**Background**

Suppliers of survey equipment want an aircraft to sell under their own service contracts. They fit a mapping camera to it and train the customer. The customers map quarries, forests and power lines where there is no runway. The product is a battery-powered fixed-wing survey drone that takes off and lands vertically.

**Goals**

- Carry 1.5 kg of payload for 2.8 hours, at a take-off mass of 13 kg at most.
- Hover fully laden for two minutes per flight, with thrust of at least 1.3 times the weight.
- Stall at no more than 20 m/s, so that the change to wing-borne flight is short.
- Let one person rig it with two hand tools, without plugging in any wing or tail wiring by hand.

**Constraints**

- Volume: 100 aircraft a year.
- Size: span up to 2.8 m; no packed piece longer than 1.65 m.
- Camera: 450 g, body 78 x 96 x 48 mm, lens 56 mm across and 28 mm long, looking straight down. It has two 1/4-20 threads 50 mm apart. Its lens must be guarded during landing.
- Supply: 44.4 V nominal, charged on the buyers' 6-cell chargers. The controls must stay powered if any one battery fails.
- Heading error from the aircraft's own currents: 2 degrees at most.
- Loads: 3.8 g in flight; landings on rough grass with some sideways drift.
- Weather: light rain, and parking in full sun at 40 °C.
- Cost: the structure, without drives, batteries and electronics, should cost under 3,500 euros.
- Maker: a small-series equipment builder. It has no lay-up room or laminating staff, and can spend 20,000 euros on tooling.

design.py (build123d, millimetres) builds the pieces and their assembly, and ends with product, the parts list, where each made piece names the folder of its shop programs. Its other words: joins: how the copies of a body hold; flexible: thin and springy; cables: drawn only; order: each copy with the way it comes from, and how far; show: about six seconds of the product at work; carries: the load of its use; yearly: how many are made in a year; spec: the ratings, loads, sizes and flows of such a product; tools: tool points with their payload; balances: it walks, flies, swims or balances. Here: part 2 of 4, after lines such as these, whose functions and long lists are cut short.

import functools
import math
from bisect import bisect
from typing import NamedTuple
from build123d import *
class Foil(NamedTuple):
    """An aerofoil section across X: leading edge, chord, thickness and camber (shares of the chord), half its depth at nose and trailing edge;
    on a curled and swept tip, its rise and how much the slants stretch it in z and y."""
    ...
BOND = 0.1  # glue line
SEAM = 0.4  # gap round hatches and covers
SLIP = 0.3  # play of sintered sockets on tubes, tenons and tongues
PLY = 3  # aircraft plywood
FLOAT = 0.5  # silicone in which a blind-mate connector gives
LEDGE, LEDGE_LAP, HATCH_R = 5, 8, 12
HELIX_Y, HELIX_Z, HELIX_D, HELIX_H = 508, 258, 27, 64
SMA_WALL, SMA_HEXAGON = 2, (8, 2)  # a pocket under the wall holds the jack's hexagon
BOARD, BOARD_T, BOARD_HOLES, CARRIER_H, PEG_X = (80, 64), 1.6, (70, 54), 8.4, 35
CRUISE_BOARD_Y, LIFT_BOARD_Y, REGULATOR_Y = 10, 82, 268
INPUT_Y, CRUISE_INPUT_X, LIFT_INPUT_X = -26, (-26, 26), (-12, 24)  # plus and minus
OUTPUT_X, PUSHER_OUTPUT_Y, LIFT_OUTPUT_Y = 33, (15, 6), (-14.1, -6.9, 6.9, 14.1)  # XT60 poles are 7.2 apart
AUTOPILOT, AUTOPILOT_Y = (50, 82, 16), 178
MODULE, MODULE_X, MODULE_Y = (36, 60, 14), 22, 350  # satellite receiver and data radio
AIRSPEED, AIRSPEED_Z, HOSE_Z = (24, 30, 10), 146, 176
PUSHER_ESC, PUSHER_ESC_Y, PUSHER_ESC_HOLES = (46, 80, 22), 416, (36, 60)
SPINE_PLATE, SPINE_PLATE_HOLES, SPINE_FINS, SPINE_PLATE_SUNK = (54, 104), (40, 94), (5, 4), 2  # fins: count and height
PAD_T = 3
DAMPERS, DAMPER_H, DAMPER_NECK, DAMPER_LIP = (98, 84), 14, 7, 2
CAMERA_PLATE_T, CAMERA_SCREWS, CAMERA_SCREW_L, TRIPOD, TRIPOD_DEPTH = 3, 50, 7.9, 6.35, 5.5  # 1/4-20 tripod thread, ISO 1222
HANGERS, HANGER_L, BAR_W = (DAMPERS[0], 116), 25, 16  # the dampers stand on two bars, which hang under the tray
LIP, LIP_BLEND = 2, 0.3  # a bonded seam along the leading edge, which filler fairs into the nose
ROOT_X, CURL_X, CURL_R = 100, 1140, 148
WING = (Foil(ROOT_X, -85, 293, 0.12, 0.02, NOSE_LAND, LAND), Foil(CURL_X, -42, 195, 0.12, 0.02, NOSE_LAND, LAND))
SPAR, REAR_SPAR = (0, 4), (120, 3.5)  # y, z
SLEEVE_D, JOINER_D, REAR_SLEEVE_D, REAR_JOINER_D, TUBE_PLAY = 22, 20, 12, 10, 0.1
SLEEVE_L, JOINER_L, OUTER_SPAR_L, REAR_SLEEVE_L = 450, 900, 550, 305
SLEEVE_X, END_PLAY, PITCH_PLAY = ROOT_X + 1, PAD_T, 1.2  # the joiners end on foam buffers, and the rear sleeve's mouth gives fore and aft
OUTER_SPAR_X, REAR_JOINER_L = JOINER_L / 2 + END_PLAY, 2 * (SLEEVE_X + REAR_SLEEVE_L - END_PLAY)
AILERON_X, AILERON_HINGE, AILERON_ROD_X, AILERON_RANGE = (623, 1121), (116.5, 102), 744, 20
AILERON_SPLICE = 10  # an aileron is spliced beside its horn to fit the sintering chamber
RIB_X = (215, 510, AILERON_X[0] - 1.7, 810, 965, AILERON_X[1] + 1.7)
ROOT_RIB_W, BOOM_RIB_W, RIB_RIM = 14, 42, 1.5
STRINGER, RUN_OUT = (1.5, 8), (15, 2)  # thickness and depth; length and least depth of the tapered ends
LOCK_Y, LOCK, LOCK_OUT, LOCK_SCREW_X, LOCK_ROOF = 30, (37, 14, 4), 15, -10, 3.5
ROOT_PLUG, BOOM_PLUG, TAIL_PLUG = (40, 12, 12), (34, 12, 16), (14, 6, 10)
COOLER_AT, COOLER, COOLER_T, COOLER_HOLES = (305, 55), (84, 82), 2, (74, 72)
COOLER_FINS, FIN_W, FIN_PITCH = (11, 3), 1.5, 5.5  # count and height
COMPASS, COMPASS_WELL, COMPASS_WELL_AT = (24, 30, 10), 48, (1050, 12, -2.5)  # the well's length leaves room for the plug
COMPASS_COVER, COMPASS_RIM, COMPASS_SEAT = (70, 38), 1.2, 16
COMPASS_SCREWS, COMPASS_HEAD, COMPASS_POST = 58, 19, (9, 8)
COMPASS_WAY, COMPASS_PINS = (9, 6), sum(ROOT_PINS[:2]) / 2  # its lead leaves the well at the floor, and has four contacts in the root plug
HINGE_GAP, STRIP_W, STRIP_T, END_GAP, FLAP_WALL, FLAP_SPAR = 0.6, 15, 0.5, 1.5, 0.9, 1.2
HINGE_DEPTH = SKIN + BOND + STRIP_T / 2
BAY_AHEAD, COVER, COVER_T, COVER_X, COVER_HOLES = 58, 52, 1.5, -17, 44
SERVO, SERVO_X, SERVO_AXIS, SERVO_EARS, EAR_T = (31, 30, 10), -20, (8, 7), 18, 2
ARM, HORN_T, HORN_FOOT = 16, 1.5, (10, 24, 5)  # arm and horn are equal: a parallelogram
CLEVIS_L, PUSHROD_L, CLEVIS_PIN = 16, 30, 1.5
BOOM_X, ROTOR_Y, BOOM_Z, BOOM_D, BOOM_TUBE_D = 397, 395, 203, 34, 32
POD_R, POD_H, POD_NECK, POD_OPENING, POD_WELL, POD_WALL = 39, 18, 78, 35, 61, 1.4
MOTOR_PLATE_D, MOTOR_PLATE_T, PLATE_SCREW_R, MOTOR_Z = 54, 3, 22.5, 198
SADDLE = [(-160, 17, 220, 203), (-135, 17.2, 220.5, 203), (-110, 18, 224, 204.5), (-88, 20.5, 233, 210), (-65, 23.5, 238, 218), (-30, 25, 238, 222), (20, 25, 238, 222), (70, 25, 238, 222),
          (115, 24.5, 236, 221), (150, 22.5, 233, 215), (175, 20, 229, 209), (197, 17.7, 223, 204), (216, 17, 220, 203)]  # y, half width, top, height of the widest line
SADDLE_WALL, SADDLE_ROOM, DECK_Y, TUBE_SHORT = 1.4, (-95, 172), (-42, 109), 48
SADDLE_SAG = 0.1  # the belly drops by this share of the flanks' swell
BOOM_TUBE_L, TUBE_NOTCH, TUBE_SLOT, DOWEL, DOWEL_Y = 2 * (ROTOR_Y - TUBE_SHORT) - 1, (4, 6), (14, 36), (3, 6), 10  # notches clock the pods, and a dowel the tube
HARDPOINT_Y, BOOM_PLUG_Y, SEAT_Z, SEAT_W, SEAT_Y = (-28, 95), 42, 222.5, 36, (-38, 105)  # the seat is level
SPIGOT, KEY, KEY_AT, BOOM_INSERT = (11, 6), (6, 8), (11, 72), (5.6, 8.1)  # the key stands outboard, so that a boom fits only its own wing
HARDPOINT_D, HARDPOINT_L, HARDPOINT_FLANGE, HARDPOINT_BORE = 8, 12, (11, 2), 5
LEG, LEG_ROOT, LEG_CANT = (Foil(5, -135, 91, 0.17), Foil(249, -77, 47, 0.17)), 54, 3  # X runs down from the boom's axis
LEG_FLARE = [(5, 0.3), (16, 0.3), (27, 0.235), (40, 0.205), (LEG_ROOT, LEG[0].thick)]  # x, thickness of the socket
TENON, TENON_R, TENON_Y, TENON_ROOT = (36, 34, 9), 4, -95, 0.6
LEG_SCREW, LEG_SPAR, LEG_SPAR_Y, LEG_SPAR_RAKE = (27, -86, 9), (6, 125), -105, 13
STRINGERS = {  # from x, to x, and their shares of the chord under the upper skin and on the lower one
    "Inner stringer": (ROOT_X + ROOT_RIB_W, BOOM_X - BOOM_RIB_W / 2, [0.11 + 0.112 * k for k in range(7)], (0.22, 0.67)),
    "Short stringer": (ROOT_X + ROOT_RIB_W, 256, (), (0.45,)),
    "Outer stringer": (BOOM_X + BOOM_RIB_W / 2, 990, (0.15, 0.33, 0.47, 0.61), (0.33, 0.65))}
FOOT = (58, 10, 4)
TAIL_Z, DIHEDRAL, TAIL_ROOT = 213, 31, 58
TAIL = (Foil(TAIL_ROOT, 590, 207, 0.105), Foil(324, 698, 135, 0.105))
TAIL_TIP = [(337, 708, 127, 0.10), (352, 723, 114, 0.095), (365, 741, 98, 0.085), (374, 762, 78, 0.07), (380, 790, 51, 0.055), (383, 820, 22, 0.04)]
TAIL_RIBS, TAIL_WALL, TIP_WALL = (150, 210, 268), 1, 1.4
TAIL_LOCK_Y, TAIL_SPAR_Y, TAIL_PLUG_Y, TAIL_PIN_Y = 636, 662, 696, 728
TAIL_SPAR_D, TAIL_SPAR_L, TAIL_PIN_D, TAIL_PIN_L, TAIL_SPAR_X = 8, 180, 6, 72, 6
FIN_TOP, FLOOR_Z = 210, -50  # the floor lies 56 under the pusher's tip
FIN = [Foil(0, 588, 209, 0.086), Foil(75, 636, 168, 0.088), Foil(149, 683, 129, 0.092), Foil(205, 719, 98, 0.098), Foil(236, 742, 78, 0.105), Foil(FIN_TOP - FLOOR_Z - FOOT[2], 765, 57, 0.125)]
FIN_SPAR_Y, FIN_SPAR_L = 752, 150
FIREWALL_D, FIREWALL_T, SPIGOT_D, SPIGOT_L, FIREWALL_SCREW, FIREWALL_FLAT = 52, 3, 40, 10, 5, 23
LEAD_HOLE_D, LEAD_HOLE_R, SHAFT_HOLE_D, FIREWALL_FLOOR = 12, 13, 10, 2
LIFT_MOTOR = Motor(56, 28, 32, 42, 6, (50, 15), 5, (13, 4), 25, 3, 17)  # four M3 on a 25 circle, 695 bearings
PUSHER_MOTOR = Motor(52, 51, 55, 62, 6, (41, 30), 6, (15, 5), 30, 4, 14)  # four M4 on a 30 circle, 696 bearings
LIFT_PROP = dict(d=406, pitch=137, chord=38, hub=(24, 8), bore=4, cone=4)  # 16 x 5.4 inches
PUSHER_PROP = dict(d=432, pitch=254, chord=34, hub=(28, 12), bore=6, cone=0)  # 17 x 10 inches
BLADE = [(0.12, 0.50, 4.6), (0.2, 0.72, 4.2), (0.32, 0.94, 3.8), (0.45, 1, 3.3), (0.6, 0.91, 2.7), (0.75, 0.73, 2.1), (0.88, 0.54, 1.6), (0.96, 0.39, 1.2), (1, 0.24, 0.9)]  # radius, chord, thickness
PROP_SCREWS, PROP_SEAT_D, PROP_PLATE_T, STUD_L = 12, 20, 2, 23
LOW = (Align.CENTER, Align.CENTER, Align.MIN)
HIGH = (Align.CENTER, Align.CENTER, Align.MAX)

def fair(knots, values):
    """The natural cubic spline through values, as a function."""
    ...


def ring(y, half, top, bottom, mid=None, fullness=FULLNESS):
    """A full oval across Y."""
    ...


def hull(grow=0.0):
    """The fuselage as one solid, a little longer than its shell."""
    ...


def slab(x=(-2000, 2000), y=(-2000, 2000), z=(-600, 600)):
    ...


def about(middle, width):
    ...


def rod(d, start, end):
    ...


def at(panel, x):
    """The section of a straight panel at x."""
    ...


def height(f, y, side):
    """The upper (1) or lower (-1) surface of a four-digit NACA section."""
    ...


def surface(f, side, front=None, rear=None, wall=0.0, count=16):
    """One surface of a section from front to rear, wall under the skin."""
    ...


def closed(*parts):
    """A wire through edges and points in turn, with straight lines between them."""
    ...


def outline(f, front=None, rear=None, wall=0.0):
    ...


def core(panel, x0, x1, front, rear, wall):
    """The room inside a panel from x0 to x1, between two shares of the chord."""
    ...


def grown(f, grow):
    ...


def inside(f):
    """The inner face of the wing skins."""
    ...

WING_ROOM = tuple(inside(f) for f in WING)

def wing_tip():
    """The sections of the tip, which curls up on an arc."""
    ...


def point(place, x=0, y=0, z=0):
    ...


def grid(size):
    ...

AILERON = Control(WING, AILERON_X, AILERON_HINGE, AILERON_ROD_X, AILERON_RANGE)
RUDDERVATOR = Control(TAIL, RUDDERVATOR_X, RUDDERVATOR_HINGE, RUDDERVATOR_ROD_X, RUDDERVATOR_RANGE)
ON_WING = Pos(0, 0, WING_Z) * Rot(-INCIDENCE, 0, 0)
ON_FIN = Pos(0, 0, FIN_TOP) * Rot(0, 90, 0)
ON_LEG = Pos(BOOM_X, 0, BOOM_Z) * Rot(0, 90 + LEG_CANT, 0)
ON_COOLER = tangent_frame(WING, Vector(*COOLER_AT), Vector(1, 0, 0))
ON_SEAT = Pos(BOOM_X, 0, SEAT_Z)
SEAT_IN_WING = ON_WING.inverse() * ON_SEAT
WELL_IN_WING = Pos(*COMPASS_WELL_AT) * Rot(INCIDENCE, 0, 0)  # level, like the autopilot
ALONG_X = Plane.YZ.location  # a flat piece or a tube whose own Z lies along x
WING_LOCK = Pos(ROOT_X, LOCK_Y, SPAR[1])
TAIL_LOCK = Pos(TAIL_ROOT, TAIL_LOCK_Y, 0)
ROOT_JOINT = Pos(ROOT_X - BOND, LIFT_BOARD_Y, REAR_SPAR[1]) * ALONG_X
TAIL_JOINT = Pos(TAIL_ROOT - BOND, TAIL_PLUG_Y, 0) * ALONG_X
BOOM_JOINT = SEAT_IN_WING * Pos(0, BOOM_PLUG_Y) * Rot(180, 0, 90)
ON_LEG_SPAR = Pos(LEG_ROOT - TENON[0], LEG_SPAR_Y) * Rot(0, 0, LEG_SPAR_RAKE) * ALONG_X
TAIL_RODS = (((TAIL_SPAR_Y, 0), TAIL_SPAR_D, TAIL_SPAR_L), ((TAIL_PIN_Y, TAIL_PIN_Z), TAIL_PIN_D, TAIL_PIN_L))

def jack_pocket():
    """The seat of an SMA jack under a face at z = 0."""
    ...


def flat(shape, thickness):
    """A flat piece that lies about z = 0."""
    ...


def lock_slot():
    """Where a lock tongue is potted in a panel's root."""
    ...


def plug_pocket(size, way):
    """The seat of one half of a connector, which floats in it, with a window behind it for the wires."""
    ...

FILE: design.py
def make_firewall():
    """Carries the pusher motor and plugs the tail cone."""
    with BuildPart() as wall:
        Cylinder(FIREWALL_D / 2, FIREWALL_T, align=LOW)
        Cylinder(SPIGOT_D / 2, SPIGOT_L, align=HIGH)
        chamfer(wall.edges().group_by(Axis.Z)[0], 0.5)
        Cylinder(SHAFT_HOLE_D / 2, 40, mode=Mode.SUBTRACT)
        with PolarLocations(LEAD_HOLE_R, 2, 90):
            Cylinder(LEAD_HOLE_D / 2, 40, mode=Mode.SUBTRACT)  # motor leads above, cooling air below
        with PolarLocations(PUSHER_MOTOR.circle / 2, 4, 45):
            Cylinder(2.25, 40, mode=Mode.SUBTRACT)
            with Locations((0, 0, -FIREWALL_FLOOR)):
                Cylinder(3.75, 20, align=HIGH, mode=Mode.SUBTRACT)
        with Locations((0, 0, -FIREWALL_SCREW)):
            Cylinder(1.5, 60, rotation=(0, 90, 0), mode=Mode.SUBTRACT)  # M3
    return wall.part


def make_fin():
    ribs = [slab(about(x, 1.2)).cut(rod(5, (0, 775, 0), (FIN_TOP, 775, 0))) for x in (70, 130)]
    room = Solid.make_loft([outline(f, f.le + 0.05 * f.chord, f.le + 0.86 * f.chord, 1.1) for f in (FIN[0]._replace(x=-1), *FIN[1:-1])])
    with BuildPart() as fin:
        add(Solid.make_loft([outline(f) for f in FIN]))
        add(room.cut(*ribs, rod(TAIL_SPAR_D + 3, (-2, FIN_SPAR_Y, 0), (FIN_SPAR_L + 2, FIN_SPAR_Y, 0)), slab((-2, FIN_SPAR_L), about(FIN_SPAR_Y, 2))), mode=Mode.SUBTRACT)
        add(rod(5, (100, 720, 0), (140, 733, 0)), mode=Mode.SUBTRACT)
        add(rod(5, (50, 700, 0), (90, 700, 0)), mode=Mode.SUBTRACT)
        add(ON_FIN.inverse() * hull(BOND), mode=Mode.SUBTRACT)
        add(rod(TAIL_SPAR_D + 2 * BOND, (0, FIN_SPAR_Y, 0), (FIN_SPAR_L, FIN_SPAR_Y, 0)), mode=Mode.SUBTRACT)
    return fin.part


def make_foot_pad():
    with BuildSketch() as pad:
        SlotOverall(FOOT[0], FOOT[1], rotation=90)
    return flat(pad.sketch, FOOT[2])


def make_antenna_pedestal():
    pocket = jack_pocket()
    with BuildPart() as pedestal:
        with Locations((0, HELIX_Y, HELIX_Z)):
            Cylinder(HELIX_D / 2 - 1, 30, align=HIGH)
            add(pocket, mode=Mode.SUBTRACT)
            with Locations((0, 0, -SMA_WALL - SMA_HEXAGON[1])):
                Cylinder(8, 30, align=HIGH, mode=Mode.SUBTRACT)
        add(hull(BOND), mode=Mode.SUBTRACT)
    return pedestal.part


def make_board_carrier():
    with BuildPart() as carrier:
        with BuildSketch():
            RectangleRounded(BOARD_HOLES[0] + 8, BOARD_HOLES[1] + 8, 4)
            RectangleRounded(BOARD_HOLES[0] - 8, BOARD_HOLES[1] - 8, 4, mode=Mode.SUBTRACT)
        extrude(amount=1.6)
        with Locations((-PEG_X, 0), (PEG_X, 0)):
            Cylinder(2, PLY, align=HIGH)
        with GridLocations(*BOARD_HOLES, 2, 2):
            Cylinder(3.5, CARRIER_H, align=LOW)
            Cylinder(1.15, 20, mode=Mode.SUBTRACT)
    return carrier.part


def board(wires=()):
    with BuildPart() as card:
        with BuildSketch():
            RectangleRounded(*BOARD, 3)
            for x, y, d in wires:
                with Locations((x, y)):
                    Circle(d / 2, mode=Mode.SUBTRACT)
            with GridLocations(*BOARD_HOLES, 2, 2):
                Circle(1.6, mode=Mode.SUBTRACT)
        extrude(amount=BOARD_T)
    return card.part


def make_distribution_board():
    return board([*((x, INPUT_Y, 5.2) for x in LIFT_INPUT_X), *((side * OUTPUT_X, y, 4.5) for side in (-1, 1) for y in LIFT_OUTPUT_Y)])


def make_cruise_board():
    return board([*((x, INPUT_Y, 3.75) for x in CRUISE_INPUT_X), *((OUTPUT_X, y, 3.75) for y in PUSHER_OUTPUT_Y)])


def make_regulator_board():
    return board()


def make_camera_plate():
    with BuildSketch() as plate:
        RectangleRounded(DAMPERS[0] + 14, DAMPERS[1] + 14, 7)
        with GridLocations(*DAMPERS, 2, 2):
            Circle(DAMPER_NECK / 2, mode=Mode.SUBTRACT)
        with GridLocations(0, CAMERA_SCREWS, 1, 2):
            Circle(3.3, mode=Mode.SUBTRACT)
        with GridLocations(48, 0, 2, 1):
            RectangleRounded(26, 60, 8, mode=Mode.SUBTRACT)
    return flat(plate.sketch, CAMERA_PLATE_T)


def make_camera_bar():
    with BuildSketch() as bar:
        SlotOverall(HANGERS[1] + BAR_W, BAR_W, rotation=90)
        with GridLocations(0, DAMPERS[1], 1, 2):
            Circle(DAMPER_NECK / 2, mode=Mode.SUBTRACT)
        with GridLocations(0, HANGERS[1], 1, 2):
            Circle(1.7, mode=Mode.SUBTRACT)
    return flat(bar.sketch, CAMERA_PLATE_T)


def foam_pad(size):
    with BuildSketch() as pad:
        RectangleRounded(size[0] - 4, size[1] - 4, 3)
    return flat(pad.sketch, PAD_T)


def make_autopilot_pad():
    return foam_pad(AUTOPILOT)


def make_module_pad():
    return foam_pad(MODULE)


def make_sensor_pad():
    return foam_pad(AIRSPEED)


def buffer(bore):
    """Takes up a joiner's error in length, and keeps glue out of its sleeve."""
    with BuildSketch() as disc:
        Circle((bore - TUBE_PLAY) / 2)
    return flat(disc.sketch, END_PLAY)


def make_joiner_buffer():
    return buffer(JOINER_D)


def make_rear_buffer():
    return buffer(REAR_JOINER_D)


# ---------------------------------------------------------------- wing and control surfaces

def skin_face(f, side, edge):
    """One face of a skin in section, from the edge of its lip to the trailing edge."""
    rim, curve = height(f, f.le, side), surface(f, side, f.le + LIP_BLEND * f.skew)
    return [Edge.make_bezier((f.x, edge, rim), (f.x, f.le - LIP_BLEND * f.skew, rim), curve @ 0), curve]


def skin_section(f, side):
    """One skin in section; the halves are bonded on the lip at the nose, and on a bead of filled adhesive, 8 wide, in the wedge of the trailing edge."""
    outer, inner = (skin_face(face, side, f.le - LIP * f.skew) for face in (f, inside(f)))
    return closed(*outer, (f.x, f.le + f.chord, (inner[0] @ 0).Z), *(edge.reversed() for edge in reversed(inner)))


def flap_gap(control):
    """The cut-out for a control surface, from above."""
    (x0, x1), (y0, y1) = control.span, control.line
    with BuildSketch() as gap:
        Polygon((x0, y0 - HINGE_GAP), (x1, y1 - HINGE_GAP), (x1, y1 + 90), (x0, y0 + 90), align=None)
        if control is AILERON:
            fillet(gap.vertices(), 2.2)
    return gap.face()


def compass_outline(grow=0.0):
    """Length, width and corner radius of the compass's cover, grow larger all round."""
    return COMPASS_COVER[0] + 2 * grow, COMPASS_COVER[1] + 2 * grow, 6 + grow


def skin_openings(side, compass=False):
    """What is routed out of a skin besides the aileron, from above."""
    bay = AILERON.bay * Pos(COVER_X, 0)
    with BuildSketch() as openings:
        if side > 0:
            with Locations(*((BOOM_X, point(SEAT_IN_WING, 0, y, 30).Y) for y in HARDPOINT_Y)):
                Circle(4.5)
        else:
            with Locations(COOLER_AT):
                RectangleRounded(COOLER[0] + 2 * SEAM, COOLER[1] + 2 * SEAM, 3 + SEAM)
            with Locations((BOOM_X, point(SEAT_IN_WING, 0, sum(SEAT_Y) / 2, 2).Y)):
                RectangleRounded(SEAT_W + 2 * SEAM, SEAT_Y[1] - SEAT_Y[0] + 2 * SEAM, 3 + SEAM)
            with Locations((bay.position.X, bay.position.Y)):
                RectangleRounded(COVER + 2 * SEAM, COVER + 2 * SEAM, 3 + SEAM, rotation=math.degrees(math.atan2(AILERON.axis.Y, AILERON.axis.X)))
        if compass:
            with Locations(tuple(point(WELL_IN_WING, z=COMPASS_HEAD))[:2]):
                RectangleRounded(*compass_outline(SEAM + COMPASS_RIM + SLIP))
    return openings.sketch


@functools.cache
def wing_skin(side, compass=False):
    openings, gap = skin_openings(side, compass), flap_gap(AILERON)
    with BuildPart() as skin:
        add(Solid.make_loft([skin_section(f, side) for f in WING], ruled=True))
        add(Solid.make_loft([skin_section(f, side) for f in wing_tip()]))
        extrude(gap, 40, both=True, mode=Mode.SUBTRACT)
        extrude(openings, 40, both=True, mode=Mode.SUBTRACT)
    return skin.part


def make_upper_skin_left():
    return wing_skin(1, compass=True)


def make_upper_skin_right():
    return mirror(wing_skin(1), Plane.YZ)


def make_lower_skin_left():
    return wing_skin(-1)


def make_lower_skin_right():
    return mirror(wing_skin(-1), Plane.YZ)


def stringer_line(name, share, side):
    """Both ends of a stringer's bonded edge."""
    ends = []
    for x in STRINGERS[name][:2]:
        f = at(WING_ROOM, x)
        y = f.le + share * f.chord
        ends.append(Vector(x, y, side * (min(side * height(f, edge, side) for edge in about(y, STRINGER[0])) - BOND / 2)))
    return ends


def stringer_lines(name):
    return [(side, *stringer_line(name, share, side)) for side, shares in zip((1, -1), STRINGERS[name][2:]) for share in shares]


def stringer(name):
    """A strip of the skin's own plastic that keeps it from buckling, halved into the ribs, which it spaces; X runs outboard and Y away from the skin."""
    (x0, x1, *_), (thick, deep), (run, least) = STRINGERS[name], STRINGER, RUN_OUT
    end = x1 - x0 - SLIP
    with BuildSketch() as strip:
        Polygon((SLIP, 0), (end, 0), (end, least), (end - run, deep), (run, deep), (SLIP, least), align=None)
        with Locations(*((x - x0, deep) for x in RIB_X if x0 < x < x1)):
            Rectangle(PLY + 2 * SLIP, deep, mode=Mode.SUBTRACT)
    return flat(strip.sketch, thick)


def make_inner_stringer():
    return stringer("Inner stringer")


def make_short_stringer():
    return stringer("Short stringer")


def make_outer_stringer():
    return stringer("Outer stringer")


def rib(x):
    """A plywood rib as y and z, cut to its outboard face; it slides on the tubes, so that the skins can grow in the sun."""
    f = at(WING_ROOM, x + PLY / 2)._replace(x=0)
    hinged = AILERON_X[0] < x < AILERON_X[1]
    rear = AILERON.hinge_at(x).Y - STRIP_W / 2 - 0.5 if hinged else f.le + 0.94 * f.chord
    edge = Plane.YZ.to_local_coords(Face(outline(f, f.le + 0.012 * f.chord, rear, BOND)))
    notches = [a + (b - a) * (x - a.X) / (b.X - a.X) for name in STRINGERS for _, a, b in stringer_lines(name) if a.X < x < b.X]
    window = Plane.YZ.to_local_coords(Face(outline(f, 20, f.le + 0.58 * f.chord, STRINGER[1] - 1 if notches else 4)))
    with BuildSketch() as hole:
        add(window)
        fillet(hole.vertices(), 2)
    with BuildSketch() as plate:
        add(edge)
        add(hole.sketch, mode=Mode.SUBTRACT)
        for notch in notches:
            with Locations((notch.Y, notch.Z)):
                Rectangle(STRINGER[0] + SLIP, STRINGER[1] + 2 * BOND, mode=Mode.SUBTRACT)
        if x < OUTER_SPAR_X + OUTER_SPAR_L:
            with Locations(SPAR):
                Circle(((SLEEVE_D if x < SLEEVE_X + SLEEVE_L else JOINER_D - TUBE_PLAY) + SLIP) / 2, mode=Mode.SUBTRACT)
        if x < SLEEVE_X + REAR_SLEEVE_L:
            with Locations(REAR_SPAR):
                SlotCenterToCenter(PITCH_PLAY, REAR_SLEEVE_D + SLIP, mode=Mode.SUBTRACT)
    return flat(plate.sketch, PLY)


def make_inner_rib():
    return rib(RIB_X[0])


def make_middle_rib():
    return rib(RIB_X[1])


def make_aileron_root_rib():
    return rib(RIB_X[2])


def make_servo_rib():
    return rib(RIB_X[3])


def make_outer_rib():
    return rib(RIB_X[4])


def make_tip_rib():
    return rib(RIB_X[5])


def make_hinge_web():
    """Closes the wing ahead of the aileron, and stands on the hinge strip."""
    ends = AILERON_X[0] + 0.3, AILERON_X[1] - 0.3
    tops = [height(at(WING_ROOM, x), AILERON.hinge_at(x).Y - 1, 1) - AILERON.hinge_at(x).Z - HINGE_DEPTH - STRIP_T / 2 for x in ends]
    a, b = (AILERON.along(x) for x in ends)
    with BuildSketch() as web:
        Polygon((a, 0), (b, 0), (b, tops[1]), (a, tops[0]), align=None)
    return flat(web.sketch, PLY)


def sleeve_rods(grow):
    return [rod(d + grow, (ROOT_X - 5, *spar), (SLEEVE_X + length + grow, *spar)) for spar, d, length in ((SPAR, SLEEVE_D, SLEEVE_L), (REAR_SPAR, REAR_SLEEVE_D, REAR_SLEEVE_L))]


def sleeve_bosses():
    return [*sleeve_rods(4), slab(y=about(SPAR[0], 12)), slab(y=about(REAR_SPAR[0], 13))]


@functools.cache
def make_root_rib_left():
    end = ROOT_X + ROOT_RIB_W
    bosses = [*sleeve_bosses(), slab(y=about(LIFT_BOARD_Y, ROOT_PLUG[0] + 4), z=about(REAR_SPAR[1], ROOT_PLUG[1] + 4))]
    with BuildPart() as frame:
        add(core(WING_ROOM, ROOT_X, end, 0.004, 0.975, BOND))
        add(core(WING_ROOM, ROOT_X + 1.5, end + 1, 0.02, 0.9, RIB_RIM).cut(*bosses), mode=Mode.SUBTRACT)
        add(WING_LOCK * slab((1, LOCK[0] - LOCK_OUT + 2), about(0, LOCK[1] + 4), about(0, LOCK[2] + 4)))
        add([WING_LOCK * lock_slot(), *(ROOT_JOINT * pocket for pocket in plug_pocket(ROOT_PLUG, 1))], mode=Mode.SUBTRACT)
        with BuildSketch(Plane.YZ):
            with Locations(SPAR):
                Circle((SLEEVE_D + SLIP) / 2)
            with Locations(REAR_SPAR):
                SlotCenterToCenter(PITCH_PLAY, REAR_SLEEVE_D + SLIP)
        extrude(amount=end, mode=Mode.SUBTRACT)
    return frame.part


def make_root_rib_right():
    return mirror(make_root_rib_left(), Plane.YZ)


def boom_seat(grow, high):
    """In the seat's frame."""
    with BuildPart() as seat:
        with BuildSketch():
            with Locations((0, sum(SEAT_Y) / 2)):
                RectangleRounded(SEAT_W + 2 * grow, SEAT_Y[1] - SEAT_Y[0] + 2 * grow, 3 + grow)
        extrude(amount=high)
    return seat.part

@functools.cache
def make_boom_rib_left():
    """Carries the boom, and is the one rib that is bonded to the tubes; its seat stands through the lower skin, so that the screws clamp no skin."""
    x0, x1 = about(BOOM_X, BOOM_RIB_W)
    posts = [*sleeve_rods(4), *(slab(y=about(y, 4)) for y, _ in (SPAR, REAR_SPAR)), SEAT_IN_WING * rod(KEY[0] + 5, KEY_AT, (*KEY_AT, KEY[1] + 2.5))]
    posts += [SEAT_IN_WING * post for y in HARDPOINT_Y for post in (slab(y=about(y, 3)), rod(SPIGOT[0] + 4, (0, y, -5), (0, y, 50)))]
    posts += [slab(about(BOOM_X, 2), (HARDPOINT_Y[0], 18)), slab(about(BOOM_X, 2), (66, REAR_SPAR[0])),
              BOOM_JOINT * slab(about(0, BOOM_PLUG[0] + 3.5), about(0, BOOM_PLUG[1] + 3.5), (-BOOM_PLUG[2] - 1.2, 0))]
    seat = SEAT_IN_WING * boom_seat(0, 6)
    with BuildPart() as frame:
        add(core(WING_ROOM, x0, x1, 0.01, 0.9, BOND))
        add(seat)
        add(core(WING_ROOM, x0 - 1, x1 + 1, 0.02, 0.89, RIB_RIM).cut(*posts), mode=Mode.SUBTRACT)
        add(sleeve_rods(2 * BOND), mode=Mode.SUBTRACT)
        with Locations(BOOM_JOINT):
            Box(BOOM_PLUG[0] + 2 * FLOAT, BOOM_PLUG[1] + 2 * FLOAT, 2 * BOOM_PLUG[2], mode=Mode.SUBTRACT)
            Box(BOOM_PLUG[0] - 3, BOOM_PLUG[1] - 3, 2 * BOOM_PLUG[2] + 4, mode=Mode.SUBTRACT)  # for the wires
        with Locations(SEAT_IN_WING * Pos(0, HARDPOINT_Y[0])):
            Cylinder((SPIGOT[0] + SLIP) / 2, 2 * SPIGOT[1], mode=Mode.SUBTRACT)
        # the front spigot places the boom; the rear one and the key lie in slots
        for spot, wide, deep in (((0, HARDPOINT_Y[1]), SPIGOT[0] + SLIP, SPIGOT[1]), (KEY_AT, KEY[0] + 3 * SLIP, KEY[1] + 1)):
            with BuildSketch(Plane(SEAT_IN_WING * Pos(*spot))):
                SlotCenterToCenter(PITCH_PLAY, wide, rotation=90)
            extrude(amount=deep, both=True, mode=Mode.SUBTRACT)
        with Locations(*(SEAT_IN_WING * Pos(0, y) for y in HARDPOINT_Y)):
            Cylinder(HARDPOINT_D / 2 + BOND, 60, mode=Mode.SUBTRACT)
            with Locations((0, 0, SPIGOT[1] + HARDPOINT_L - HARDPOINT_FLANGE[1])):
                Cylinder(HARDPOINT_FLANGE[0] / 2 + 0.2, 30, align=LOW, mode=Mode.SUBTRACT)
    return frame.part


def make_boom_rib_right():
    return mirror(make_boom_rib_left(), Plane.YZ)


def make_hardpoint():
    with BuildPart() as bush:
        Cylinder(HARDPOINT_D / 2, HARDPOINT_L, align=LOW)
        chamfer(bush.edges().group_by(Axis.Z)[0], 0.5)
        with Locations((0, 0, HARDPOINT_L)):
            Cylinder(HARDPOINT_FLANGE[0] / 2, HARDPOINT_FLANGE[1], align=HIGH)
        Cylinder(HARDPOINT_BORE / 2, 60, mode=Mode.SUBTRACT)
    return bush.part


def make_lock_tongue():
    with BuildSketch() as tongue:
        with Locations((LOCK[0] / 2 - LOCK_OUT, 0)):
            RectangleRounded(LOCK[0], LOCK[1], 3)
        with Locations((LOCK_SCREW_X, 0)):
            Circle(1.5, mode=Mode.SUBTRACT)  # M3
        with Locations((6, 0), (15, 0)):
            Circle(2.5, mode=Mode.SUBTRACT)  # keys for the resin
    return flat(tongue.sketch, LOCK[2])


@functools.cache
def make_cooler_frame_left():
    with BuildPart() as block:
        with BuildSketch(Plane.XY.offset(-2)):
            RectangleRounded(COOLER[0] + 10, COOLER[1] + 10, 6)
            RectangleRounded(COOLER[0] - 8, COOLER[1] - 8, 4, mode=Mode.SUBTRACT)
        extrude(amount=COOLER_T + 4)
        with GridLocations(*COOLER_HOLES, 2, 2):
            Cylinder(4.5, COOLER_T + 6, align=LOW)
            Cylinder(2, 30, mode=Mode.SUBTRACT)
        with BuildSketch(Plane.XY.offset(COOLER_T)):
            RectangleRounded(COOLER[0] + 2 * SEAM, COOLER[1] + 2 * SEAM, 3 + SEAM)
        extrude(amount=-10, mode=Mode.SUBTRACT)
    with BuildPart() as frame:
        add(ON_COOLER * block.part)
        add(core(WING_ROOM, COOLER_AT[0] - 60, COOLER_AT[0] + 60, 0.1, 0.9, BOND), mode=Mode.INTERSECT)
    return frame.part


def make_cooler_frame_right():
    return mirror(make_cooler_frame_left(), Plane.YZ)


def wing_at_well(panel, wall):
    """The wing round the compass, wall under its faces, in the well's frame."""
    return WELL_IN_WING.inverse() * core(panel, *about(COMPASS_WELL_AT[0], 2 * COMPASS_COVER[0]), 0.1, 0.5, wall)


def make_compass_frame():
    """Stands from skin to skin; its rim places it in the upper one, and three walls of its well square the compass."""
    wide = COMPASS[1] + 2 * SLIP
    with BuildPart() as rim:
        with BuildSketch(Plane.XY.offset(COMPASS_SEAT)):
            RectangleRounded(*compass_outline(SEAM + COMPASS_RIM))
        extrude(amount=10)
        add(wing_at_well(WING, 0), mode=Mode.INTERSECT)
    with BuildPart() as frame:
        with BuildSketch():
            RectangleRounded(COMPASS_WELL + 2 * RIB_RIM, wide + 2 * RIB_RIM, 3 + RIB_RIM)
        extrude(amount=COMPASS_SEAT, both=True)
        with BuildSketch(Plane.XY.offset(COMPASS_SEAT - RIB_RIM)):
            RectangleRounded(*compass_outline(LEDGE_LAP))
        extrude(amount=10)
        add(wing_at_well(WING_ROOM, BOND), mode=Mode.INTERSECT)
        add(rim.part)
        with BuildSketch(Plane.XY.offset(COMPASS_SEAT)):
            RectangleRounded(*compass_outline(SEAM))
        extrude(amount=10, mode=Mode.SUBTRACT)
        for z, way in ((0, 1), (-RIB_RIM, -1)):  # the well, and the hollow under its floor
            with BuildSketch(Plane.XY.offset(z)):
                RectangleRounded(COMPASS_WELL, wide, 3)
            extrude(amount=way * COMPASS_SEAT, mode=Mode.SUBTRACT)
        seat = frame.faces().filter_by(Plane.XY).sort_by(Axis.Z)[-1]
        chamfer(seat.inner_wires()[0].edges(), 0.8)
        with Locations((0, 0, COMPASS_SEAT)), GridLocations(COMPASS_SCREWS, 0, 2, 1):
            Cylinder(COMPASS_POST[0] / 2, COMPASS_POST[1], align=HIGH)
            Cylinder(2, COMPASS_POST[1] - RIB_RIM, align=HIGH, mode=Mode.SUBTRACT)  # for a heat-set insert
        with Locations((-COMPASS_WELL / 2, 0)):
            Box(4 * RIB_RIM, *COMPASS_WAY, align=LOW, mode=Mode.SUBTRACT)  # passes the lead's JST GH plug
    return frame.part


def make_compass_cover():
    """Flush with the upper skin, and bedded in neutral-cure silicone against rain."""
    with BuildPart() as cover:
        with BuildSketch(Plane.XY.offset(COMPASS_SEAT)):
            RectangleRounded(*compass_outline())
        extrude(amount=10)
        chamfer(cover.edges().group_by(Axis.Z)[0], 0.5)
        add(wing_at_well(WING, 0), mode=Mode.INTERSECT)
        with Locations((0, 0, COMPASS_HEAD)), GridLocations(COMPASS_SCREWS, 0, 2, 1):
            CounterSinkHole(1.7, 3.5, counter_sink_angle=90)
    return cover.part


def finned_plate(size, fins, holes):
    """Its fins stand under z = 0."""
    with BuildPart() as plate:
        with BuildSketch():
            RectangleRounded(*size, 3)
            with Locations(*holes):
                Circle(1.7, mode=Mode.SUBTRACT)
        extrude(amount=COOLER_T)
        with GridLocations(FIN_PITCH, 0, fins[0], 1):
            Box(FIN_W, size[1], fins[1], align=HIGH)
    return plate.part


def make_cooling_plate():
    """The dark plate under each inner wing: two lift controllers are bonded to its back."""
    return finned_plate(COOLER, COOLER_FINS, grid(COOLER_HOLES))


def make_spine_plate():
    """The pusher's controller is screwed to its back, on thermal paste."""
    return finned_plate(SPINE_PLATE, SPINE_FINS, grid(SPINE_PLATE_HOLES) + grid(PUSHER_ESC_HOLES))


COVER_SCREWS = [(COVER_X + x, y) for x, y in grid((COVER_HOLES, COVER_HOLES))]
EAR_SCREWS = [(SERVO_X, end * SERVO_EARS) for end in (-1, 1)]


def servo_pocket():
    """The room for a servo under its cover, in the bay's frame."""
    with BuildPart() as pocket:
        with BuildSketch():
            with Locations((COVER_X, 0)):
                Rectangle(COVER_HOLES - 1, COVER_HOLES - 1)
            with Locations(*COVER_SCREWS):
                Circle(3.2, mode=Mode.SUBTRACT)
        extrude(amount=SERVO_AXIS[1] + SERVO[2] / 2 + 0.5)
        with Locations(*((x, math.copysign(SERVO_EARS + 1.5, y), SERVO_AXIS[1] + EAR_T / 2) for x, y in EAR_SCREWS)):
            Box(12, 8, 10, align=LOW, mode=Mode.SUBTRACT)
        with BuildSketch(Plane.XY.offset(COVER_T)):
            with Locations((COVER_X, 0)):
                RectangleRounded(COVER + 2 * SEAM, COVER + 2 * SEAM, 3 + SEAM)
        extrude(amount=-6)
        with Locations(*COVER_SCREWS):
            Cylinder(0.85, 8, align=LOW)
        with Locations(*EAR_SCREWS):
            Cylinder(0.85, 13.2, align=LOW)
        with Locations((COVER_X - COVER / 2, -5, SERVO_AXIS[1] + 1)):
            Box(24, 9, 6)  # the lead's way
    return pocket.part


@functools.cache
def make_servo_frame_left():
    pocket = servo_pocket()
    with BuildPart() as block:
        with BuildSketch(Plane.XY.offset(-2)):
            with Locations((COVER_X, 0)):
                RectangleRounded(COVER + 10, COVER + 10, 6)
        extrude(amount=5.5)
        with Locations((COVER_X, 0)):
            Box(COVER - 2, COVER - 2, 14.2, align=LOW)
        add(pocket, mode=Mode.SUBTRACT)
    with BuildPart() as frame:
        add(AILERON.bay * block.part)
        add(core(WING_ROOM, AILERON_ROD_X - 70, AILERON_ROD_X + 40, 0.1, 0.9, BOND), mode=Mode.INTERSECT)
    return frame.part


def make_servo_frame_right():
    return mirror(make_servo_frame_left(), Plane.YZ)


def make_servo_cover():
    with BuildSketch() as cover:
        with Locations((COVER_X, 0)):
            RectangleRounded(COVER, COVER, 3)
        with Locations(*COVER_SCREWS):
            Circle(1.2, mode=Mode.SUBTRACT)
        with Locations((0, SERVO_AXIS[0] - 0.5)):
            SlotOverall(20, 4, rotation=90, mode=Mode.SUBTRACT)
    return flat(cover.sketch, COVER_T)


def horn_place(control):
    """A horn's frame: on the hinge, with X toward the trailing edge and its hole straight under the origin."""
    return control.linkage * Pos(0, control.reach, 0) * ALONG_X


def make_horn():
    front, rear, deep = HORN_FOOT
    with BuildSketch() as horn:
        Polygon((-3, -ARM - 3), (4, -ARM - 3), (rear - 6, -2), (rear, -2), (rear, deep), (front, deep), (front, -2), (4, -3), (-3, -ARM + 5), align=None)
        fillet(horn.vertices(), 1.2)
        with Locations((0, -ARM)):
            Circle((CLEVIS_PIN + 0.1) / 2, mode=Mode.SUBTRACT)
    return flat(horn.sketch, HORN_T)


def strip_slot(control):
    """Its mouth is flared, to lead the strip in and to keep the glue off the hinge."""
    a, b = control.along(control.span[0] + 3), control.along(control.span[1] - 3)
    wide, half = STRIP_W / 2 + 0.2, STRIP_T / 2 + BOND
    side = [(wide, -half), (wide, half), (HINGE_GAP + 1.5, half), (HINGE_GAP / 2, half + 0.7)]
    with BuildPart() as slot:
        with BuildSketch(Plane.YZ.offset(a)):
            Polygon(*side, *((-y, z) for y, z in reversed(side)), align=None)
        extrude(amount=b - a)
    return control.hinge * slot.part


def hinge_strip(control):
    """Both edges are set stiff in resin before they are pushed into their slots; only the middle bends."""
    a, b = control.along(control.span[0] + 4), control.along(control.span[1] - 4)
    with BuildSketch() as strip:
        with Locations(((a + b) / 2, 0)):
            RectangleRounded(b - a, STRIP_W, 1)
    return flat(strip.sketch, STRIP_T)


def make_aileron_hinge_strip():
    return hinge_strip(AILERON)


def make_ruddervator_hinge_strip():
    return hinge_strip(RUDDERVATOR)


def flap(control, inner=True, outer=True):
    """A hollow control surface, hinged at its lower skin and bevelled above for its travel; or its part on one side of the splice."""
    bevel, slot = math.tan(math.radians(control.travel + 4)), strip_slot(control)

    def corners(x):
        f, y = at(control.panel, x), control.hinge_at(x).Y + HINGE_GAP
        return f, y, y + bevel * (height(f, y + 5, 1) - height(f, y, -1))

    def section(x):
        f, foot, top = corners(x)
        return closed(surface(f, 1, top, count=4), surface(f, -1, foot, count=4).reversed())

    def room(x, play=0.0):
        f, foot, top = corners(x)
        wall = FLAP_WALL + play
        rear, step, floor = f.le + f.chord - 10 - play, foot + STRIP_W / 2 + FLAP_SPAR + play, HINGE_DEPTH + 0.4 + wall
        spots = [(top + FLAP_SPAR + play, 1, wall), (rear, 1, wall), (rear, -1, wall), (step, -1, wall), (step, -1, floor), (foot + bevel * floor + FLAP_SPAR + play, -1, floor)]
        return closed(*((x, y, height(f, y, side) - side * depth) for y, side, depth in spots))

    x0, x1, splice = control.span[0] + END_GAP, control.span[1] - END_GAP, control.horn_x + 6
    with BuildPart() as part:
        add(Solid.make_loft([section(x0 if inner else splice), section(x1 if outer else splice)], ruled=True))
        if inner:
            add(Solid.make_loft([room(x0 + 1.2), room(control.horn_x - 8)], ruled=True), mode=Mode.SUBTRACT)
        if outer:
            add(Solid.make_loft([room(splice), room(x1 - 1.2)], ruled=True), mode=Mode.SUBTRACT)
        else:
            add(Solid.make_loft([room(splice, BOND), room(splice + AILERON_SPLICE, BOND)], ruled=True))
        for x in (x0, x1):
            with Locations(Pos(control.hinge_at(x) + Vector(0, 13, 4.3)) * ALONG_X):
                Cylinder(2, 6, mode=Mode.SUBTRACT)  # lets the powder out
        add(slot, mode=Mode.SUBTRACT)
        add(horn_place(control) * slab((HORN_FOOT[0] - BOND, HORN_FOOT[1] + BOND), (-4, HORN_FOOT[2] + BOND), about(0, HORN_T + 2 * BOND)), mode=Mode.SUBTRACT)
    return part.part


@functools.cache
def make_aileron_left():
    return flap(AILERON, inner=False)


def make_aileron_right():
    return mirror(make_aileron_left(), Plane.YZ)


@functools.cache
def make_aileron_root_left():
    return flap(AILERON, outer=False)


def make_aileron_root_right():
    return mirror(make_aileron_root_left(), Plane.YZ)


@functools.cache
def make_ruddervator_left():
    return flap(RUDDERVATOR)


def make_ruddervator_right():
    return mirror(make_ruddervator_left(), Plane.YZ)


@functools.cache
def make_tail_panel_left():
    def room(x):
        f = at(TAIL, x)
        return outline(f, f.le + 0.035 * f.chord, RUDDERVATOR.hinge_at(x).Y - STRIP_W / 2 - 1.5, TAIL_WALL)

    def tip_room(f):
        return outline(f, f.le + 0.07 * f.chord, f.le + 0.8 * f.chord, TIP_WALL)

    bay, pocket, gap, slot = RUDDERVATOR.bay, servo_pocket(), flap_gap(RUDDERVATOR), strip_slot(RUDDERVATOR)
    tip = [TAIL[1], *(Foil(*row) for row in TAIL_TIP)]
    ribs = [slab(about(x, 1)).cut(rod(6, (0, 715, 0), (400, 715, 0)), rod(5, (0, 648, 0), (170, 648, 0))) for x in TAIL_RIBS]
    bosses = [rod(d + 3, (0, *spot), (TAIL_SPAR_X + length + 1.5, *spot)) for spot, d, length in TAIL_RODS]
    bosses += [slab((0, TAIL_SPAR_X + TAIL_SPAR_L), about(TAIL_SPAR_Y, 1.2)).cut(rod(6, (70, 600, 0), (70, 700, 0))),
               TAIL_LOCK * slab((0, LOCK[0] - LOCK_OUT + 1.5), about(0, LOCK[1] + 3), about(0, LOCK[2] + 3)),
               TAIL_JOINT * slab(about(0, TAIL_PLUG[0] + 3.5), about(0, TAIL_PLUG[1] + 3.5), (0, TAIL_PLUG[2] + 1.5)),
               bay * slab(about(COVER_X, COVER + 4), about(0, COVER + 4), (-3, 3)), bay * slab(about(COVER_X, COVER - 3), about(0, COVER - 3), (0, 30))]
    with BuildPart() as panel:
        add(Solid.make_loft([outline(f) for f in TAIL], ruled=True))
        add(Solid.make_loft([outline(f) for f in tip]))
        add([Solid.make_loft([tip_room(f) for f in tip[:4]], ruled=True), rod(6, (tip[0].x - 3, 740, 0), (tip[0].x + 2, 740, 0))], mode=Mode.SUBTRACT)
        add(Solid.make_loft([room(TAIL_ROOT + 1.5), room(TAIL[1].x - 1)], ruled=True).cut(*ribs, *bosses), mode=Mode.SUBTRACT)
        extrude(gap, 30, both=True, mode=Mode.SUBTRACT)
        add([bay * pocket, slot, TAIL_LOCK * lock_slot()], mode=Mode.SUBTRACT)
        add([TAIL_JOINT * pocket for pocket in plug_pocket(TAIL_PLUG, 1)], mode=Mode.SUBTRACT)
        add([rod(d + SLIP, (0, *spot), (TAIL_SPAR_X + length + 0.5, *spot)) for spot, d, length in TAIL_RODS], mode=Mode.SUBTRACT)
        add([rod(8, (TAIL_ROOT - 1, y, 0), (TAIL_ROOT + 3, y, 0)) for y in (612, 713)], mode=Mode.SUBTRACT)  # let the powder out
    return panel.part


def make_tail_panel_right():
    return mirror(make_tail_panel_left(), Plane.YZ)


# ---------------------------------------------------------------- booms and legs

@functools.cache
def make_saddle_left():
    """The middle of a boom: a shell round the tube that meets the wing and holds the leg."""
    knots, *columns = zip(*SADDLE)
    lines = [fair(knots, column) for column in columns]

    def body(front, rear, wall, sag):
        stations = [front + (rear - front) * k / 30 for k in range(31)]
        rows = [(y, *(max(line(y), least) for line, least in zip(lines, SADDLE[0][1:]))) for y in stations]
        return Solid.make_loft([ring(y, half - wall, top - wall, BOOM_Z - BOOM_D / 2 + wall - sag * (half - BOOM_D / 2), mid, 2) for y, half, top, mid in rows]).moved(Pos(BOOM_X, 0, 0))

    wing = ON_WING * Solid.make_loft([outline(grown(at(WING, x), 0.3)) for x in about(BOOM_X, 80)], ruled=True)
    solid = [wing.moved(Pos(0, -SADDLE_WALL, -SADDLE_WALL)), slab(y=DECK_Y, z=(SEAT_Z - 2, 300)), slab(about(BOOM_X, 6), DECK_Y, (BOOM_Z, 300)), *(slab(y=about(y, 8)) for y in HARDPOINT_Y),
             rod(BOOM_D + 1, (BOOM_X, knots[0], BOOM_Z), (BOOM_X, DECK_Y[0], BOOM_Z)), *(ON_SEAT * rod(SPIGOT[0], (0, y, -8), (0, y, 0)) for y in HARDPOINT_Y),
             ON_WING * BOOM_JOINT * slab(about(0, BOOM_PLUG[0] + 4), about(0, BOOM_PLUG[1] + 4), (0, 7))]
    room = body(*SADDLE_ROOM, SADDLE_WALL, 0).cut(*solid)
    seat = ON_SEAT * boom_seat(SEAM, 20)
    pegs = [(ON_SEAT * Pos(*spot, -1), pin(d, high + 1, edge=0.8)) for spot, (d, high) in ((KEY_AT, KEY), *(((0, y), SPIGOT) for y in HARDPOINT_Y))]
    with BuildPart() as saddle:
        add(body(knots[0], knots[-1], 0, SADDLE_SAG))
        add(ON_LEG * Solid.make_loft([outline(at(LEG, x)._replace(thick=thick)) for x, thick in LEG_FLARE]))
        add(room, mode=Mode.SUBTRACT)
        add([wing, seat], mode=Mode.SUBTRACT)
        add([place * peg for place, peg in pegs])
        add(rod(BOOM_TUBE_D + SLIP, (BOOM_X, -300, BOOM_Z), (BOOM_X, 300, BOOM_Z)), mode=Mode.SUBTRACT)
        with Locations(ON_WING * BOOM_JOINT):
            Box(BOOM_PLUG[0] + 2 * BOND, BOOM_PLUG[1] + 2 * BOND, 2 * BOOM_PLUG[2], mode=Mode.SUBTRACT)
        with Locations(*(ON_SEAT * Pos(0, y) for y in HARDPOINT_Y)):
            Cylinder(BOOM_INSERT[0] / 2, 20, mode=Mode.SUBTRACT)  # for a heat-set insert
        with Locations(ON_SEAT * Pos(0, DOWEL_Y)):
            Cylinder((DOWEL[0] + BOND) / 2, 20, mode=Mode.SUBTRACT)
        mouth = Plane(ON_LEG * Pos(LEG_ROOT, TENON_Y) * ALONG_X)
        with BuildSketch(mouth):
            RectangleRounded(TENON[1] + SLIP, TENON[2] + SLIP, TENON_R)
        extrude(amount=-TENON[0] - SLIP, mode=Mode.SUBTRACT)
        with BuildSketch(mouth):
            RectangleRounded(TENON[1] + SLIP + 2 * TENON_ROOT, TENON[2] + SLIP + 2 * TENON_ROOT, TENON_R + TENON_ROOT)
        extrude(amount=-2 * TENON_ROOT, taper=45, mode=Mode.SUBTRACT)
        with Locations(ON_LEG * Pos(*LEG_SCREW)):
            CounterSinkHole(1.7, 3.35, 11, 90)
            Cylinder(3.35, 3, align=LOW, mode=Mode.SUBTRACT)
    return saddle.part


def make_saddle_right():
    return mirror(make_saddle_left(), Plane.YZ)


def pod_sections():
    """A round, flat pod about the motor's axis, which necks down to the boom along Y."""
    r, blend = BOOM_D / 2, POD_R * math.sin(math.radians(42))
    rows = []
    for angle in (-86, -76, -62, -46, -30, -14, 0, 14, 28, 42):
        y = POD_R * math.sin(math.radians(angle))
        high = POD_H * (1 - (abs(y) / POD_R) ** 2.5) ** 0.4
        rows.append((y, POD_R * math.cos(math.radians(angle)), max(high, r + 0.2) if y > 0 else high, 2.5 if y < 10 else 2.4))
    wide = rows[-1][1] - r
    for t in (0.1, 0.2, 0.3, 0.4, 0.5, 0.6, 0.7, 0.8, 0.9, 1):
        rows.append((blend + (POD_NECK - blend) * t, r + wide * (1 - t) ** 3.3, r + 0.2 * (1 - t), 2 + 0.4 * (1 - t) ** 2))
    return [ring(y, half, high, -high, 0, fullness) for y, half, high, fullness in rows]


PLATE_SCREWS = [spot.position for spot in PolarLocations(PLATE_SCREW_R, 4, 45).local_locations]


def arm(length):
    """A boom's end with its pod; the motor's axis is Z."""
    sections, floor = pod_sections(), MOTOR_Z - BOOM_Z - MOTOR_PLATE_T
    with BuildPart() as room:
        with BuildSketch(Plane.XZ):
            Ellipse(POD_R - POD_WALL, POD_H - POD_WALL)
            split(bisect_by=Plane.YZ)
        revolve(axis=Axis.Z)
        with Locations((0, 0, floor)):
            Cylinder(MOTOR_PLATE_D / 2 + 1.5, 20, align=HIGH, mode=Mode.SUBTRACT)
            Cylinder(MOTOR_PLATE_D / 2 + 1.5, 2, align=LOW, mode=Mode.SUBTRACT)
    with BuildPart() as pod:
        add(Solid.make_loft(sections))
        add(Solid.extrude(Face(sections[-1]), (0, length - POD_NECK, 0)))
        add(room.part, mode=Mode.SUBTRACT)
        Cylinder(POD_WELL / 2, 30, align=LOW, mode=Mode.SUBTRACT)
        Cylinder(POD_OPENING / 2, 60, mode=Mode.SUBTRACT)
        with Locations((0, 0, floor)):
            Cylinder(MOTOR_PLATE_D / 2 + BOND, 10, align=LOW, mode=Mode.SUBTRACT)
            Cylinder(MOTOR_PLATE_D / 2 - 4, 8, mode=Mode.SUBTRACT)
            with Locations(*PLATE_SCREWS):
                Cylinder(4, 5, align=HIGH)
                Cylinder(2, 6, align=HIGH, mode=Mode.SUBTRACT)  # for a heat-set insert
        add(rod(BOOM_TUBE_D + SLIP, (0, TUBE_SHORT, 0), (0, length + 1, 0)), mode=Mode.SUBTRACT)
        with Locations((0, TUBE_SHORT + TUBE_NOTCH[1] / 2 - 0.5)), GridLocations(BOOM_TUBE_D - 1, 0, 2, 1):
            Box(3, TUBE_NOTCH[1] + 1, TUBE_NOTCH[0] - 2 * BOND)  # keys for the tube's notches
        add(rod(20, (0, POD_WELL / 2, 0), (0, TUBE_SHORT + 1, 0)), mode=Mode.SUBTRACT)
    return pod.part


def make_front_arm():
    return arm(ROTOR_Y + SADDLE[0][0])


def make_rear_arm():
    return arm(ROTOR_Y - SADDLE[-1][0])


def motor_plate_blank():
    with BuildSketch() as plate:
        Circle(MOTOR_PLATE_D / 2)
        Circle(5.5, mode=Mode.SUBTRACT)
        with PolarLocations(LIFT_MOTOR.circle / 2, 4, 45):
            Circle(1.7, mode=Mode.SUBTRACT)
        with PolarLocations(LIFT_MOTOR.vent, 4):
            Circle(4, mode=Mode.SUBTRACT)  # cooling air
    return flat(plate.sketch, MOTOR_PLATE_T)


def make_motor_plate():
    """Screwed down into the pod; the motor then covers the heads."""
    blank = motor_plate_blank()
    with BuildPart() as plate:
        add(blank)
        with Locations((0, 0, MOTOR_PLATE_T / 2)), Locations(*PLATE_SCREWS):
            CounterSinkHole(1.7, 3.5, counter_sink_angle=90)
    return plate.part


def make_leg():
    """A carbon rod runs from the tenon down its thickest line."""
    foot, (d, length) = LEG[1].x, LEG_SPAR
    boss = [ON_LEG_SPAR * rod(d + 2.4, (0, 0, 0), (0, 0, length)), ON_LEG_SPAR * slab(about(0, 3), about(0, 30), (0, length))]
    with BuildPart() as leg:
        add(Solid.make_loft([outline(at(LEG, x)) for x in (LEG_ROOT, foot)], ruled=True))
        add(core(LEG, LEG_ROOT + 8, foot - 5, 0.08, 0.76, 1.5).cut(*boss), mode=Mode.SUBTRACT)
        with BuildSketch(Plane.YZ.offset(LEG_ROOT)), Locations((TENON_Y, 0)):
            RectangleRounded(*TENON[1:], TENON_R)
        extrude(amount=-TENON[0])
        chamfer(leg.faces().sort_by(Axis.X)[0].edges(), 0.6)
        fillet(leg.faces().filter_by(Plane.YZ).filter_by_position(Axis.X, LEG_ROOT - 1, LEG_ROOT + 1)[0].inner_wires()[0].edges(), TENON_ROOT)
        with Locations(LEG_SCREW[:2]):
            Cylinder(2, 20, mode=Mode.SUBTRACT)  # for a heat-set insert
        add([ON_LEG_SPAR * rod(d + 2 * BOND, (0, 0, -2), (0, 0, length + 1)), rod(4, (foot - 8, -60, 0), (foot + 1, -60, 0))], mode=Mode.SUBTRACT)  # both also let the powder out
    return leg.part


# ---------------------------------------------------------------- bought: tubes and fasteners

CARBON = {  # outside, bore, length
    "Wing sleeve": (SLEEVE_D, JOINER_D, SLEEVE_L), "Centre sleeve": (SLEEVE_D, JOINER_D, 2 * ROOT_X - 1),
    "Wing joiner": (JOINER_D - TUBE_PLAY, 16, JOINER_L), "Outer spar": (JOINER_D - TUBE_PLAY, 18, OUTER_SPAR_L),
    "Rear sleeve": (REAR_SLEEVE_D, REAR_JOINER_D, REAR_SLEEVE_L), "Rear centre sleeve": (REAR_SLEEVE_D, REAR_JOINER_D, 2 * ROOT_X - 1),
    "Rear joiner": (REAR_JOINER_D - TUBE_PLAY, 8, REAR_JOINER_L),
    "Boom tube": (BOOM_TUBE_D, 30, BOOM_TUBE_L),
    "Tail spar": (TAIL_SPAR_D, 4, TAIL_SPAR_L), "Tail pin": (TAIL_PIN_D, 4, TAIL_PIN_L), "Fin spar": (TAIL_SPAR_D, 6, FIN_SPAR_L)}


def tube(d, bore, length):
    with BuildPart() as part:
        Cylinder(d / 2, length, align=LOW)
        Cylinder(bore / 2, length, align=LOW, mode=Mode.SUBTRACT)
    return part.part


def carbon_tube(name):
    with BuildPart() as part:
        add(tube(*CARBON[name]))
        chamfer(part.edges().filter_by(GeomType.CIRCLE).group_by(SortBy.RADIUS)[-1], 0.4)
    return part.part


def boom_tube():
    """It runs from pod to pod, and comes from its maker cut to length with its notches and the holes for plug and dowel; Y is up, and Z runs forward from its middle."""
    plain = carbon_tube("Boom tube").moved(Pos(0, 0, -BOOM_TUBE_L / 2))
    with BuildPart() as part:
        add(plain)
        with Locations((0, 0, -BOOM_TUBE_L / 2), (0, 0, BOOM_TUBE_L / 2)):
            Box(2 * BOOM_TUBE_D, TUBE_NOTCH[0], 2 * TUBE_NOTCH[1], mode=Mode.SUBTRACT)
        with BuildSketch(Plane.XZ):
            with Locations((0, -BOOM_PLUG_Y)):
                RectangleRounded(*TUBE_SLOT, 3)
            with Locations((0, -DOWEL_Y)):
                Circle(DOWEL[0] / 2)
        extrude(amount=-BOOM_TUBE_D, mode=Mode.SUBTRACT)
    return part.part


def screw(d, length, head, key=0):
    """A screw with its head's outline as radius and height, and a hexagon socket or a cross recess."""
    top = head[-1][1]
    with BuildPart() as part:
        with BuildSketch(Plane.XZ):
            tip = [(0.4 * d, -length), (d / 2, 0.1 * d - length)] if key else [(0.2, -length), (d / 2, 0.8 * d - length)]
            Polygon((0, -length), *tip, *head, (0, top), align=None)
        revolve(axis=Axis.Z)
        with BuildSketch(Plane.XY.offset(top)):
            if key:
                RegularPolygon(key / 2, 6, major_radius=False)
            else:
                Rectangle(d, 0.25 * d)
                Rectangle(0.25 * d, d)
        extrude(amount=-0.4 * d, mode=Mode.SUBTRACT)
    return part.part


def cap_screw(d, length):
    r, key = {3: (2.75, 2.5), 4: (3.5, 3), TRIPOD: (4.75, 4.76)}[d]
    return screw(d, length, [(d / 2, 0), (r, 0), (r, d - 0.3), (r - 0.3, d)], key)


def button_screw(length):
    return screw(3, length, [(1.5, 0), (2.85, 0), (2.85, 0.25), (2.6, 0.7), (2, 1.25), (1.3, 1.65)], 2)


def countersunk_screw(length):
    return screw(3, length, [(1.5, -1.86), (3.35, 0)], 2)


def tapping_screw(d, length):
    r, high = {2.2: (2.1, 1.8), 2.9: (2.75, 2.4)}[d]
    return screw(d, length, [(d / 2, 0), (r, 0), (r, 0.58 * high), (0.67 * r, high)])


def insert(d, length, hole=None):
    """A heat-set insert as it lies in its hole."""
    with BuildPart() as part:
        Cylinder((hole or d + 1) / 2, length, align=HIGH)
        Cylinder(d / 2, length, align=HIGH, mode=Mode.SUBTRACT)
    return part.part


def nut(d, flats, high, collar=0):
    with BuildPart() as part:
        with BuildSketch():
            RegularPolygon(flats / 2, 6, major_radius=False)
        extrude(amount=high)
        if collar:
            with Locations((0, 0, high)):
                Cone(0.47 * flats, 0.4 * flats, collar, align=LOW)
        Cylinder(d / 2, 30, mode=Mode.SUBTRACT)
    return part.part


def pin(d, length, align=LOW, edge=0.15):
    with BuildPart() as part:
        Cylinder(d / 2, length, align=align)
        chamfer(part.edges().filter_by(GeomType.CIRCLE), edge)
    return part.part


# ---------------------------------------------------------------- bought: drives

def bearing_seats(m):
    return 1.5, m.bell - 3 - m.bearing[1]


def motor_base(m):
    with BuildPart() as base:
        Cylinder(m.d / 2 - 2, m.base, align=LOW)
        chamfer(base.edges().group_by(Axis.Z)[0], 1.5)
        Cylinder(m.bearing[0] / 2 + 2, m.bell - 3, align=LOW)
        Cylinder(m.bearing[0] / 2 - 1, m.bell, align=LOW, mode=Mode.SUBTRACT)
        with Locations((0, 0, 0), *((0, 0, z) for z in bearing_seats(m))):
            Cylinder(m.bearing[0] / 2, m.bearing[1], align=LOW, mode=Mode.SUBTRACT)
        with PolarLocations(m.circle / 2, 4, 45):
            Cylinder(m.thread / 2, m.base, align=LOW, mode=Mode.SUBTRACT)
        with PolarLocations(m.vent, 4) if m is PUSHER_MOTOR else PolarLocations(m.vent, 3, 0, 270):
            Cylinder(4, m.base, align=LOW, mode=Mode.SUBTRACT)  # the pusher's leads leave by the upper window
    return base.part


def motor_stator(m):
    """Twelve wound teeth."""
    d, stack = m.stator
    hub = m.bearing[0] / 2 + 2
    with BuildPart() as stator:
        with BuildSketch(Plane.XY.offset((m.base + m.bell - 2 - stack) / 2)):
            Circle(d / 2)
            Circle(d / 2 - 1.2, mode=Mode.SUBTRACT)
            with PolarLocations(d / 2, 12, 15):
                Rectangle(4, 2, mode=Mode.SUBTRACT)
            with PolarLocations((hub + d / 2) / 2, 12):
                Rectangle(d / 2 - hub - 1, 2.4)
            Circle(hub + 2.5)
            Circle(hub, mode=Mode.SUBTRACT)
        extrude(amount=stack)
        with Locations((0, 0, (m.base + m.bell - 2) / 2)), PolarLocations((hub + 3 + d / 2 - 2) / 2, 12):
            Box(d / 2 - hub - 5, 5.6, stack + 3)
    return stator.part


def motor_bearing(m):
    with BuildPart() as bearing:
        add(tube(m.bearing[0], m.shaft + 0.04, m.bearing[1]))
        chamfer(bearing.edges().filter_by(GeomType.CIRCLE), 0.2)
    return bearing.part

def bell_windows(m):
    with BuildSketch() as windows:
        with PolarLocations(m.d / 2 - 11.5, 6):
            SlotOverall(11, 7, rotation=90)
    return windows.sketch


def motor_bell(m):
    """The can with fourteen magnets, and the shaft with its retainer."""
    d, stack = m.stator
    windows = bell_windows(m)
    with BuildPart() as bell:
        with Locations((0, 0, m.bell)):
            Cylinder(m.d / 2, m.bell - m.base - 1, align=HIGH)
        Cylinder(m.d / 2 - 1.2, m.bell - 2, align=LOW, mode=Mode.SUBTRACT)
        with BuildSketch(Plane.XY.offset((m.base + m.bell - 2 - stack) / 2)):
            Circle(m.d / 2 - 1)
            Circle(d / 2 + 0.4, mode=Mode.SUBTRACT)
            with PolarLocations(d / 2 + 1, 14):
                Rectangle(12, 2, mode=Mode.SUBTRACT)
        extrude(amount=stack)
        with Locations((0, 0, 0.3)):
            Cylinder(m.shaft / 2, m.bell - 1, align=LOW)
            Cylinder(m.shaft / 2 + 1.2, bearing_seats(m)[0] - 0.35, align=LOW)
        with Locations((0, 0, m.bell)):
            Cylinder(m.shaft / 2 + 1.2, 2.95, align=HIGH)
        extrude(Plane.XY.offset(m.bell) * windows, -2, mode=Mode.SUBTRACT)
    return bell.part


def motor_cap(m, prop):
    """The top of the bell with the propeller's seat: a pilot and two M3 holes, or an M6 stud for a locking nut."""
    windows = bell_windows(m)
    with BuildPart() as cap:
        with BuildSketch(Plane.XZ):
            Polygon((0, m.bell), (m.d / 2, m.bell), (m.d / 2, m.bell + 1.5), (m.d / 2 - 5, m.cap), (PROP_SEAT_D / 2, m.cap), (PROP_SEAT_D / 2, m.seat), (0, m.seat), align=None)
        revolve(axis=Axis.Z)
        extrude(Plane.XY.offset(m.bell) * windows, m.cap - m.bell, mode=Mode.SUBTRACT)
        with Locations((0, 0, m.seat)):
            Cylinder(prop["bore"] / 2, STUD_L if prop is PUSHER_PROP else prop["hub"][1] - 2, align=LOW)
            if prop is LIFT_PROP:
                with GridLocations(PROP_SCREWS, 0, 2, 1):
                    Cylinder(1.5, 8, align=HIGH, mode=Mode.SUBTRACT)
    return cap.part


def propeller(prop, clockwise):
    """Two blades along X that push toward +Z."""
    hub_d, hub_h = prop["hub"]

    def section(r, chord, thick, angle):
        rise = hub_h / 2 + max(r - hub_d, 0) * math.tan(math.radians(prop["cone"]))
        return Pos(0, 0, rise) * Rot(-angle, 0, 0) * outline(Foil(r, -0.45 * chord, chord, thick / chord, 0.02, land=0.15))

    sections = [section(hub_d / 4, 0.6 * hub_d, 0.65 * hub_h, 0)]
    for share, chord, thick in BLADE:
        r = share * prop["d"] / 2
        sections.append(section(r, chord * prop["chord"], thick * hub_h / 8, min(math.degrees(math.atan(prop["pitch"] / (2 * math.pi * r))), 18 * share * hub_h)))
    blade = Solid.make_loft(sections)
    blade = blade if clockwise else blade.mirror(Plane.XZ)
    with BuildPart() as part:
        Cylinder(hub_d / 2, hub_h, align=LOW)
        with PolarLocations(0, 2):
            add(blade)
        Cylinder(prop["bore"] / 2 + 0.03, 40, mode=Mode.SUBTRACT)
        if prop is LIFT_PROP:
            with GridLocations(PROP_SCREWS, 0, 2, 1):
                Cylinder(1.6, 40, mode=Mode.SUBTRACT)
    return part.part


def prop_plate():
    with BuildPart() as plate:
        add(tube(PROP_SEAT_D, LIFT_PROP["bore"], PROP_PLATE_T))
        with GridLocations(PROP_SCREWS, 0, 2, 1):
            Cylinder(1.6, 10, mode=Mode.SUBTRACT)
    return plate.part
